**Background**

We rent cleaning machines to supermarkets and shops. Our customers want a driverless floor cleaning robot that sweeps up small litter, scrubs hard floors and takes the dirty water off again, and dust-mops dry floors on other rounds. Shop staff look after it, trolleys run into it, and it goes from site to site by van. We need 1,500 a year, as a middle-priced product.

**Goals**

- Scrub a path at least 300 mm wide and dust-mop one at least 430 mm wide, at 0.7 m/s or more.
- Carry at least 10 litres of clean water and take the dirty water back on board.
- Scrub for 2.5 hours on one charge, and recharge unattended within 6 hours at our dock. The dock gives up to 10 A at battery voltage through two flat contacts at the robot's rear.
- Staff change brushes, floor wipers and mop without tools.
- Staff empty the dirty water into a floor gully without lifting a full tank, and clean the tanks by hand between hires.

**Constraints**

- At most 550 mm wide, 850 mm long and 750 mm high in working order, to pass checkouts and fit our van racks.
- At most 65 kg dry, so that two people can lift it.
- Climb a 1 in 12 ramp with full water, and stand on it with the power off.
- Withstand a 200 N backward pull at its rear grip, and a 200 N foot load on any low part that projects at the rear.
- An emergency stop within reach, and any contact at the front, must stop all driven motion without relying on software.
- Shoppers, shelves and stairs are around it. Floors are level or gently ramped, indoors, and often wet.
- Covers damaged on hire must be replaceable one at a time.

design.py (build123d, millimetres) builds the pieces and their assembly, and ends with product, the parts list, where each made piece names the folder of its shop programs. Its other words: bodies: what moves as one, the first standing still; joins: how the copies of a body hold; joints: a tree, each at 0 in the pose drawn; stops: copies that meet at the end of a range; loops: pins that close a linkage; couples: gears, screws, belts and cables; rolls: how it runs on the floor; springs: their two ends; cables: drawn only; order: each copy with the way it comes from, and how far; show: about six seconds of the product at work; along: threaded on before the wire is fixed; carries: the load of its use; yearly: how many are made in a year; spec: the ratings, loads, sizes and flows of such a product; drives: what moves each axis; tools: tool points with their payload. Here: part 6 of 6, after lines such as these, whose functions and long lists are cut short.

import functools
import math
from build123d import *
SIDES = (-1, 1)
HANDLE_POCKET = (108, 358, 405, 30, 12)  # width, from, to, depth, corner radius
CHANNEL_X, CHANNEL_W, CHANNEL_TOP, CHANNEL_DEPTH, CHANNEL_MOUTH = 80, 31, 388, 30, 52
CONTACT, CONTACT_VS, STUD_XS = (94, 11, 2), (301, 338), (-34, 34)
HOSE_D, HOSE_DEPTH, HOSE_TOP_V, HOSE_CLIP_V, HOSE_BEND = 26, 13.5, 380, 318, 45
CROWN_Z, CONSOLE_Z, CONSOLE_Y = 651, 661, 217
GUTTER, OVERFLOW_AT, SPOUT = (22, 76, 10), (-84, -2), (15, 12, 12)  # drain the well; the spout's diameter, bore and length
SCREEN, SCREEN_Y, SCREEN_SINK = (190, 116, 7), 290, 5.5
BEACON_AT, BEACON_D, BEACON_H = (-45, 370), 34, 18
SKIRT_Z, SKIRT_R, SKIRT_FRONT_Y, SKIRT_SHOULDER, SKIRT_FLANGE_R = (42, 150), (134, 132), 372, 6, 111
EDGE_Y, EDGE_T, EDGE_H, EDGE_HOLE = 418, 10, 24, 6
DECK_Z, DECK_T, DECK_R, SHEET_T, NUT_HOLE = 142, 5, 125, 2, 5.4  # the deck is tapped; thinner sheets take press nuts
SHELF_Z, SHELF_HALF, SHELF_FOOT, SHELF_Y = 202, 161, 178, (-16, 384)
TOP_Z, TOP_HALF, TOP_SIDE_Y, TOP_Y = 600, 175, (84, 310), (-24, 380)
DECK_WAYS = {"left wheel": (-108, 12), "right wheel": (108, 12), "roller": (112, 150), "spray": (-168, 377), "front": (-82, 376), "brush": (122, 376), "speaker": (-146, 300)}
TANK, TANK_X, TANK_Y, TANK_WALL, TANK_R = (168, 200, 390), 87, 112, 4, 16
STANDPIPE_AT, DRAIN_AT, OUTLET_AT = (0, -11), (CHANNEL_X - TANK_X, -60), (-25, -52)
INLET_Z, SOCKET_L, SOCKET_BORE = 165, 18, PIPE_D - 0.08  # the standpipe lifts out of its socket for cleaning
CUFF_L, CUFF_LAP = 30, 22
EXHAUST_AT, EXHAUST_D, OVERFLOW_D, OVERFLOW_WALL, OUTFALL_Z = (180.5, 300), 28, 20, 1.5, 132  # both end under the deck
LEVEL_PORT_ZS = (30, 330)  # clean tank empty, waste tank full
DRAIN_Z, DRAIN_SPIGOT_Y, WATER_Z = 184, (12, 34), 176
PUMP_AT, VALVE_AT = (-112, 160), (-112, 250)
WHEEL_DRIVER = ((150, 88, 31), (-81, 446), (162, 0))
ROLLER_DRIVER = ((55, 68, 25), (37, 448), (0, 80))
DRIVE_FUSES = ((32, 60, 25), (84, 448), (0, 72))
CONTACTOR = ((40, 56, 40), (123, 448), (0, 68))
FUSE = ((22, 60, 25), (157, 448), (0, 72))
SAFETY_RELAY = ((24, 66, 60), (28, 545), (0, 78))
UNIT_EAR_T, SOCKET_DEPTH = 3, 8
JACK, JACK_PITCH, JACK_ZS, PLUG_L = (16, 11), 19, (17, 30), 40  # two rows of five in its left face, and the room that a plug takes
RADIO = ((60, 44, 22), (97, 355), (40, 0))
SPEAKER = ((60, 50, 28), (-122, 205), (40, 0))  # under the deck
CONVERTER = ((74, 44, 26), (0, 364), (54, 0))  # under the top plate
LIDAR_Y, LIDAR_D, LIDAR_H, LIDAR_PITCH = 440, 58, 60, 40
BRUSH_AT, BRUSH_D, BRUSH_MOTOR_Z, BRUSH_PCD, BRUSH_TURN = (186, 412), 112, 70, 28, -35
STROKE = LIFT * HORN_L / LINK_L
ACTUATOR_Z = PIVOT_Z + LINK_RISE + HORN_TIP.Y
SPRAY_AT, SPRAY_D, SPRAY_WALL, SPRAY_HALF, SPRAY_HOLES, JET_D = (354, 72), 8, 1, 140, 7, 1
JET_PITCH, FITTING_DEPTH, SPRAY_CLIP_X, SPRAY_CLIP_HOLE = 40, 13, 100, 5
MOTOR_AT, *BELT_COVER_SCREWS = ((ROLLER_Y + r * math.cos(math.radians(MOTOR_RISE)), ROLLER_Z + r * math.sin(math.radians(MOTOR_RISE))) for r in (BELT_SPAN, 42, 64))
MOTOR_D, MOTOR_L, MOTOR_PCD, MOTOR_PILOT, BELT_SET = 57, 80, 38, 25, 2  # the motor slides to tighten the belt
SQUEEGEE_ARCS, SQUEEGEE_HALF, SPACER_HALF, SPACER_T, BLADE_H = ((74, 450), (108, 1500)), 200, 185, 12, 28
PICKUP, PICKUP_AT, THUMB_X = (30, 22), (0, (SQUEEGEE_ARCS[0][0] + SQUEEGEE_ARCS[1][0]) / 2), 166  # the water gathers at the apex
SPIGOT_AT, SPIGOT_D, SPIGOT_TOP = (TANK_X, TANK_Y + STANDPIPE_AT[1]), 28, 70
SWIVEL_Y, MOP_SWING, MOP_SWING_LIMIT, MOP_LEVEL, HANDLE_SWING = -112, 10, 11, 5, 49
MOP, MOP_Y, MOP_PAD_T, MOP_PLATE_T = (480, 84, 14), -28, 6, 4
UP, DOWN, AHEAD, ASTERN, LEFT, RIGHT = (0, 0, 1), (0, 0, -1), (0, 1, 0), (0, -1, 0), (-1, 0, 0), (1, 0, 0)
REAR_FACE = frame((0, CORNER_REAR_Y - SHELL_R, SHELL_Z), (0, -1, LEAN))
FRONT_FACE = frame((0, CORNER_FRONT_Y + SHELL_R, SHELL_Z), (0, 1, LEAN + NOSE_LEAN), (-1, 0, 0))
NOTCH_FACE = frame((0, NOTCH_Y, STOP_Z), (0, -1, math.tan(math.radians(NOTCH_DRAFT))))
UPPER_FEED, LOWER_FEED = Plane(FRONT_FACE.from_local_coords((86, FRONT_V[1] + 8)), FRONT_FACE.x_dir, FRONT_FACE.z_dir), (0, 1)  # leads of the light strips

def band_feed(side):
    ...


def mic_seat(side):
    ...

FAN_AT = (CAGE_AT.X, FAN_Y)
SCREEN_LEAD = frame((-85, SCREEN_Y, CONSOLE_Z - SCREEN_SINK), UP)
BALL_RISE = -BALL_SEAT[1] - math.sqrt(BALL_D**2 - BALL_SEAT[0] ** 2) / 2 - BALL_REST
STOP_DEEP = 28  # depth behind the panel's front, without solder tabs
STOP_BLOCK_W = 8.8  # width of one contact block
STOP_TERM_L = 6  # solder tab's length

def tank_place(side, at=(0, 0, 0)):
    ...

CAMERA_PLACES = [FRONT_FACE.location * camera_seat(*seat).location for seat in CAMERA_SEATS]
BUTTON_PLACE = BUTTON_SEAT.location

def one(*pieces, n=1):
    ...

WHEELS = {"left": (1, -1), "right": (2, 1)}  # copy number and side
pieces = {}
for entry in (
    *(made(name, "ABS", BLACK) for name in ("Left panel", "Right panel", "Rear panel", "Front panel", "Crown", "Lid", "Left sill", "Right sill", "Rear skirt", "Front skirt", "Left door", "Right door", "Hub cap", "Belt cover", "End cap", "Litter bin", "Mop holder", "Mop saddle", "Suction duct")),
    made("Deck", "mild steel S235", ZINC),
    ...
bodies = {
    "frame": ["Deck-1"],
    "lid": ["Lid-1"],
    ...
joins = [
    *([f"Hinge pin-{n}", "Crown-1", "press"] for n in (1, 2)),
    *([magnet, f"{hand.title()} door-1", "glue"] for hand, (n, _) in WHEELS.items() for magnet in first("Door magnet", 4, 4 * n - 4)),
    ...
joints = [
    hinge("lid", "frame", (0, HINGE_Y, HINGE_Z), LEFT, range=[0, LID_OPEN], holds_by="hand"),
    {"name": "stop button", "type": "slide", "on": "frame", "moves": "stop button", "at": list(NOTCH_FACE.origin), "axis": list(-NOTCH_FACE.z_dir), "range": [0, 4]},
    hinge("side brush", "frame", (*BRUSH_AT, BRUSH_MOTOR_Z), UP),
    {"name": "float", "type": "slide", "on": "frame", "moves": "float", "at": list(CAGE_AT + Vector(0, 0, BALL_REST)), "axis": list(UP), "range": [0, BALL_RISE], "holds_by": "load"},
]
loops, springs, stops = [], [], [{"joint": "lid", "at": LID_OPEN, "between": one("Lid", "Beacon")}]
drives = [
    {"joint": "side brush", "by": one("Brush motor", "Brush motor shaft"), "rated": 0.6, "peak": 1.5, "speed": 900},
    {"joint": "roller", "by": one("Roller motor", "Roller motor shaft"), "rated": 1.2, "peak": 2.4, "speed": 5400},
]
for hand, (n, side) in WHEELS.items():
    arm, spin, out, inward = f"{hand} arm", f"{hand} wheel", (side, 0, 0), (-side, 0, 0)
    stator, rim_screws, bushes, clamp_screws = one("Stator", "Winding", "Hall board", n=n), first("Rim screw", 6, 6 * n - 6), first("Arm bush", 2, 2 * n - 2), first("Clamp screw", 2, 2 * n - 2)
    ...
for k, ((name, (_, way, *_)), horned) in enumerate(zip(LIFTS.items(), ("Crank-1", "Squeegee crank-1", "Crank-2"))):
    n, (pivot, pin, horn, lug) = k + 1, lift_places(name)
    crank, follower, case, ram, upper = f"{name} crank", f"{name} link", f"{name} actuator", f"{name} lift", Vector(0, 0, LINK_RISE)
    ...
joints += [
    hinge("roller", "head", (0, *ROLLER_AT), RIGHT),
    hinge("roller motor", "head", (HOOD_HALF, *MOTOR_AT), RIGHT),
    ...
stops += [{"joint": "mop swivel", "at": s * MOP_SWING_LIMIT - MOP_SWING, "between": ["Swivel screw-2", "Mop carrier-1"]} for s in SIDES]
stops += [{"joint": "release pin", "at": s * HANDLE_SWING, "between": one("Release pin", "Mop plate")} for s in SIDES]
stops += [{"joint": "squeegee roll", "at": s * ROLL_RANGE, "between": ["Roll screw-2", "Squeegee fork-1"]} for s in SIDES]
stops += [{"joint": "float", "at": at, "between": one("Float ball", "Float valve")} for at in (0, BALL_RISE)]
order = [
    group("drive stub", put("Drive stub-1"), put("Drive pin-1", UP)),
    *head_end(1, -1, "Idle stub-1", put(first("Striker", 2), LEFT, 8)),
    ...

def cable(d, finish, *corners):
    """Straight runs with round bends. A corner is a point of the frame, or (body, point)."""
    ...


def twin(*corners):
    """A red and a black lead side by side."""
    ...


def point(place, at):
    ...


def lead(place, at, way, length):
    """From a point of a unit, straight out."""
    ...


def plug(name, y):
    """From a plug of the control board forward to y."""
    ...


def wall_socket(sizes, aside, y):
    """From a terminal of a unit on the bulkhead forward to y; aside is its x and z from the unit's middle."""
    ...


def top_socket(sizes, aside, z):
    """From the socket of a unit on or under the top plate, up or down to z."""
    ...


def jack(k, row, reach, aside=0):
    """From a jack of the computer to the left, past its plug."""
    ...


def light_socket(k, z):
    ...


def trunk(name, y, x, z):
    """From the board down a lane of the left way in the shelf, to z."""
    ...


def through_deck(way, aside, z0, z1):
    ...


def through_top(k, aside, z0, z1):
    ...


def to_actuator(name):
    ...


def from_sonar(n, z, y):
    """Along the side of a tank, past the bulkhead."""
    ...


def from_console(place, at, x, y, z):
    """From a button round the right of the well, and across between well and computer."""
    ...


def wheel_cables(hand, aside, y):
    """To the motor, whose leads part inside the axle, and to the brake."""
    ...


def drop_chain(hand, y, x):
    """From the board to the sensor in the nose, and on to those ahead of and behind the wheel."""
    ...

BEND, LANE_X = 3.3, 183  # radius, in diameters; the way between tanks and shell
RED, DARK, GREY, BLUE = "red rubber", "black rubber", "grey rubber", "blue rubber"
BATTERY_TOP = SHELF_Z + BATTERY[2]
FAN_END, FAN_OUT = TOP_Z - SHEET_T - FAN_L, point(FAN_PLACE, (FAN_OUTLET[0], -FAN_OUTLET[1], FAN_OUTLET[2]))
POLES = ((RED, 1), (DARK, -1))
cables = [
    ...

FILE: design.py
    *(cable(3, finish, *source, *top_socket(CONVERTER, 18 + 2 * s, 476)[::-1])
      for (finish, s), source in zip(POLES, (wall_socket(FUSE, (-4, -4), 302), wall_socket(DRIVE_FUSES, (-8, 14), 326)))),
    cable(4, RED, *top_socket(CONVERTER, -18, 552), *through_top(2, (3, -3), 552, 617), *jack(2, 0, 0)[:1]),
    *(cable(4, finish, *lead(REAR_FACE.location, (STUD_XS[0], v, CONTACT[2] - 12), DOWN, 15), (-138, -21, z), (-LANE_X, 24, z), (-LANE_X, y - 50, z), (-110, y, z - 30), (-110, y, BATTERY_TOP))
      for finish, v, z, y in zip((DARK, RED), CONTACT_VS, (474, 482), (356, 368))),
    # motors
    *wheel_cables("left", -44, 300),
    *wheel_cables("right", 32, 306),
    cable(6, DARK, *wall_socket(ROLLER_DRIVER, (-10, -24), 290), (141, 284, 404), (139, 272, 330), (139, 272, 178), *through_deck("roller", (0, 0), 178, 116), (150, 122, 103), ("head", (150, 136, MOTOR_AT[1])), ("head", (150, MOTOR_AT[0] - MOTOR_D / 2, MOTOR_AT[1]))),
    cable(4, GREY, *trunk("mop lift", 256, -137, 158), (-137, 283, 158), (-76, 283, 158), (-76, 236, 192), (0, 190, 192), (0, 36, 192), (-20.5, 36, ACTUATOR_Z), *to_actuator("mop")[1:]),
    cable(4, GREY, *trunk("squeegee lift", 261, -137, 163), (-137, 289, 163), (-70, 289, 163), (-30, 200, ACTUATOR_Z), (20.5, 150, ACTUATOR_Z), *to_actuator("squeegee")),
    cable(4, GREY, *trunk("head lift", 266, -137, 168), (-137, 295, 168), (-62, 295, 168), (-12, 214, ACTUATOR_Z), (20.5, 214, ACTUATOR_Z), *to_actuator("head")),
    cable(3, GREY, *trunk("pump", 252, -142, 186), (-130, 224, 186), (-124, 205, 186)),
    cable(3, GREY, *trunk("valve", 256, -142, WATER_Z), (VALVE_AT[0] - 14, 256, WATER_Z)),
    cable(3, GREY, *trunk("side brush", 261, -142, 160), (-142, 358, 160), (100, 358, 165), *through_deck("brush", (0, 0), 165, 120), (150, 408, 120), (BRUSH_AT[0] - 17, BRUSH_AT[1], 120)),
    # control
    cable(3, BLUE, *plug("wheel driver", 268), *wall_socket(WHEEL_DRIVER, (0, 20), 268)[::-1]),
    cable(3, BLUE, *plug("roller driver", 274), (-10, 274, 490), *wall_socket(ROLLER_DRIVER, (-10, 20), 274)[::-1]),
    cable(3, BLUE, *plug("fan", 308), (20, 308, 490), (FAN_AT[0], 308, 490), (FAN_AT[0], 308, FAN_END)),
    *twin(*plug("contactor", 262), (10, 262, 496), (100, 268, 496), *wall_socket(CONTACTOR, (4, 16), 272)[::-1]),
    cable(3, BLUE, *plug("computer", 252), *through_top(0, (6, -5), 582, 617), *jack(-2, 0, 0)[:1]),
    cable(4, RED, *from_console(NOTCH_FACE.location, (STOP_BLOCK_W / 2, -6.6, -STOP_DEEP - STOP_TERM_L), 172, 220, 610), *through_top(0, (-4, -6), 616, 568), (-110, 298, 566), *wall_socket(SAFETY_RELAY, (0, 20), 298)[::-1]),
    cable(4, RED, *wall_socket(SAFETY_RELAY, (0, 8), 292), *plug("stop button", 292)[::-1]),  # the relay's supply and its contacts
    *twin(*wall_socket(SAFETY_RELAY, (0, -4), 288), *plug("safety edge", 288)[::-1]),
    *twin(*from_console(BUTTON_PLACE, (0, 0, -20), 178, 226, 610), *through_top(0, (-7, 0), 614, 584), *plug("power button", 248)[::-1]),
    *twin(*from_console(BUTTON_PLACE, (0, 0, -20), 180.5, 231, 607), *through_top(0, (-5, 5), 614, 500), (-90, 376, 450), (-90, 376, BATTERY_TOP)),
    # sensors
    *(cable(3, GREY, *from_sonar(n, z, y), (-178, y, 460), (-176, y, 500), *plug(f"sonar {n}", y)[::-1]) for n, z, y in ((1, 210, 278), (2, 215, 273))),
    *(cable(3, GREY, *from_sonar(n, z, y), (180, y, 500), (0, y + 34, 502), *plug(f"sonar {n}", y + 34)[::-1]) for n, z, y in ((3, 210, 250), (4, 215, 246))),
    cable(3, GREY, (-TANK_X - TANK[0] / 2 - 5, TANK_Y + 10, SHELF_Z + LEVEL_PORT_ZS[0]), (-178, 244, SHELF_Z + LEVEL_PORT_ZS[0]), (-166, 244, 560), *plug("clean level", 244)[::-1]),
    cable(3, GREY, (TANK_X + TANK[0] / 2 + 5, TANK_Y + 10, SHELF_Z + LEVEL_PORT_ZS[1]), (LANE_X, 150, 532), (LANE_X, 254, 506), (0, 290, 506), *plug("waste level", 290)[::-1]),
    *drop_chain("left", 312, 148),
    *drop_chain("right", 306, 148),
    cable(3, GREY, *wall_socket(SAFETY_RELAY, (0, -16), 304), (-142, 282, 480), (-142, 282, 164), (-142, 346, 164), *through_deck("front", (-3, -3), 164, 110), (0, 380, 88), (0, 478, 88), (0, 478, SKIRT_Z[0] + EDGE_H / 2), (0, SKIRT_FRONT_Y + SKIRT_R[0], SKIRT_Z[0] + EDGE_H / 2)),
    cable(4, BLUE, *jack(0, 0, 0)[:1], *through_top(1, (-3, 2), 617, 470), (-147, 277, 166), (-147, 352, 166), *through_deck("front", (3, 3), 166, 118), (0, 386, 112), (0, LIDAR_Y - LIDAR_D / 2, 112)),
    *(cable(4, DARK, *lead(place, (0, 0, 0), DOWN, 24), (x, 372, 500), *through_top(2, aside, 560, TOP_Z + JACK_ZS[row]), *jack(k, row, 0)[:1])
      for place, x, aside, k, row in zip(CAMERA_PLACES, (-40, -30), ((-4, 4), (-2, -7)), (2, 1), (1, 0))),
    cable(3, DARK, *lead(mic_seat(-1).location, (0, 0, -8), DOWN, 10), (-172, 262, 626), *jack(-2, 1, 0)[:1]),
    cable(3, DARK, *lead(mic_seat(1).location, (0, 0, -8), DOWN, 10), (172, 214, 606), (-60, 214, 612), (-152, 236, 628), *jack(-1, 1, 30)[::-1]),
    # lights and console
    *twin(*plug("beacon", 296), *through_top(1, (4, 6), 540, 640), (-110, 362, 642), (*BEACON_AT, 642), (*BEACON_AT, CONSOLE_Z - 10)),
    *twin(*plug("upper band", 322), (-86, 384, 520), *lead(UPPER_FEED.location, (0, 0, 0), DOWN, 14)[::-1]),
    *twin(*plug("lower band", 330), *light_socket(1, 540)[::-1]),
    *twin(*light_socket(2, 520), (-30, 392, 400), (-30, 400, 220), *lead(FRONT_FACE.location, (*LOWER_FEED, 0), DOWN, 20)[::-1]),
    *(wire for s, k in zip(SIDES, (0, 3)) for wire in twin(*light_socket(k, 500), (s * 140, 392, 420), (s * 186, 366, 300), *lead(band_feed(s).location, (0, 0, 0), DOWN, 26)[::-1])),
    cable(3, DARK, *jack(0, 1, 10), (-134, SCREEN_Y - 6, 644), *lead(SCREEN_LEAD.location, (0, 0, 0), DOWN, 11.5)[::-1]),
    cable(3, DARK, *jack(1, 1, 10), (-129, 332, 646), *top_socket(RADIO, 0, 646)[::-1]),
    cable(3, DARK, *jack(-1, 0, 0), *through_top(1, (-2, -7), 617, 470), (-147, 271, 400), (-147, 271, 176), *through_deck("speaker", (0, 0), 176, 131), (-140, 240, 131), (-140, 240, 103), *((SPEAKER[1][0], SPEAKER[1][1] - SPEAKER[0][1] / 2 + 10, z) for z in (103, DECK_Z - SPEAKER[0][2] + SOCKET_DEPTH))),
    # hoses
    cable(34, GREY, ("squeegee roll", (*SPIGOT_AT, SPIGOT_TOP + CUFF_L - CUFF_LAP)), (*SPIGOT_AT, INLET_Z + CUFF_LAP - CUFF_L)),  # a stretch hose
    cable(EXHAUST_D, GREY, FAN_OUT, (*FAN_OUT[:2], 440), (*EXHAUST_AT, 300), (*EXHAUST_AT, OUTFALL_Z)),  # the wet air leaves under the deck
    cable(8, BLUE, (PUMP_AT[0], TANK_Y + OUTLET_AT[1] + 20, WATER_Z), (PUMP_AT[0], PUMP_AT[1] - 45, WATER_Z)),
    cable(8, BLUE, (PUMP_AT[0], PUMP_AT[1] + 45, WATER_Z), (VALVE_AT[0], VALVE_AT[1] - 17, WATER_Z)),
    cable(
        8, BLUE, (VALVE_AT[0], VALVE_AT[1] + 17, WATER_Z), (VALVE_AT[0], DECK_WAYS["spray"][1], WATER_Z), *through_deck("spray", (0, 0), WATER_Z, 122), (-168, 432, 122),
        ("head", (FITTING_DEPTH - SPRAY_HALF - 20, 432, SPRAY_AT[1])), ("head", (FITTING_DEPTH - SPRAY_HALF - 20, SPRAY_AT[0] + 10, SPRAY_AT[1]))),
]

product = {
    "name": "Commercial floor cleaning robot",
    "yearly": 1500,
    "pieces": pieces,
    "bodies": bodies,
    "joins": joins,
    "joints": joints,
    "loops": loops,
    "stops": stops,
    "springs": springs,
    "couples": [{"follows": "roller motor", "drive": "roller", "between": one("Motor pulley", "Roller pulley"), "belt": "Belt-1"}],
    "drives": drives,
    "rolls": {"along": list(AHEAD), "wheels": [[f"{hand} {kind}", f"{piece}-{n}"] for hand, (n, _) in WHEELS.items() for kind, piece in (("wheel", "Tyre"), ("castor wheel", "Castor wheel"))]},
    "tools": [{"on": "Mop pad-1", "at": [0, SWIVEL_Y + MOP_Y, 0], "payload_kg": 0.5}],  # a wet pad
    "carries": [{"on": ["Clean tank-1"], "newtons": 110}, {"on": ["Waste tank-1"], "newtons": 95}],  # full tanks
    "cables": cables,
    "order": order,
    "show": [
        {"move": {"mop lift": STROKE, "head lift": STROKE, "squeegee lift": STROKE}, "seconds": 1},
        {"light": True, "move": {"head lift": 0, "squeegee lift": 0, "roll": 100}, "seconds": 1},
        {"move": {"roll": 500, "roller": 2160, "side brush": 720}, "seconds": 2, "steady": True},
        {"move": {"mop lift": 0, "head lift": STROKE, "squeegee lift": STROKE, "roll": 600}, "seconds": 1},
        {"move": {"roll": 900, "mop swivel": -MOP_SWING}, "seconds": 1.5},
    ],
    "spec": {
        "size": [483, 736, 679], "volts": 25.6,
        "watts": 370, "run_hours": 2.5,  # scrubbing with the fan at half power; 550 W at most
        "loads": [{"on": "Mop holder-1", "newtons": 200, "way": list(DOWN)}, {"on": "Rear panel-1", "newtons": 200, "way": list(ASTERN), "at": list(point(REAR_FACE.location, (0, HANDLE_POCKET[2], -10)))}],
        "grams": 55000,
        "flows": [
            {"of": "water", "bar": 1, "in": list(point(tank_place(-1), (*OUTLET_AT, TANK_WALL))), "out": [0, *SPRAY_AT], "bore": 5},
            {"of": "air", "bar": 0.12, "in": [*PICKUP_AT, BLADE_H - 2], "out": [*FAN_OUT[:2], FAN_OUT[2] + 4], "open": {"float": 0}, "shut": {"float": BALL_RISE}, "bore": 10},
            {"of": "water", "bar": 0.005, "in": [*OVERFLOW_AT, TOP_Z], "out": [*OVERFLOW_AT, OUTFALL_Z + 2], "bore": 10},
            {"of": "water", "bar": 0.04, "in": list(point(tank_place(1), (*DRAIN_AT, TANK_WALL - 2))), "out": list(point(REAR_FACE.location, (CHANNEL_X, HOSE_CLIP_V, -HOSE_DEPTH))), "bore": 14},
        ],
    },
}
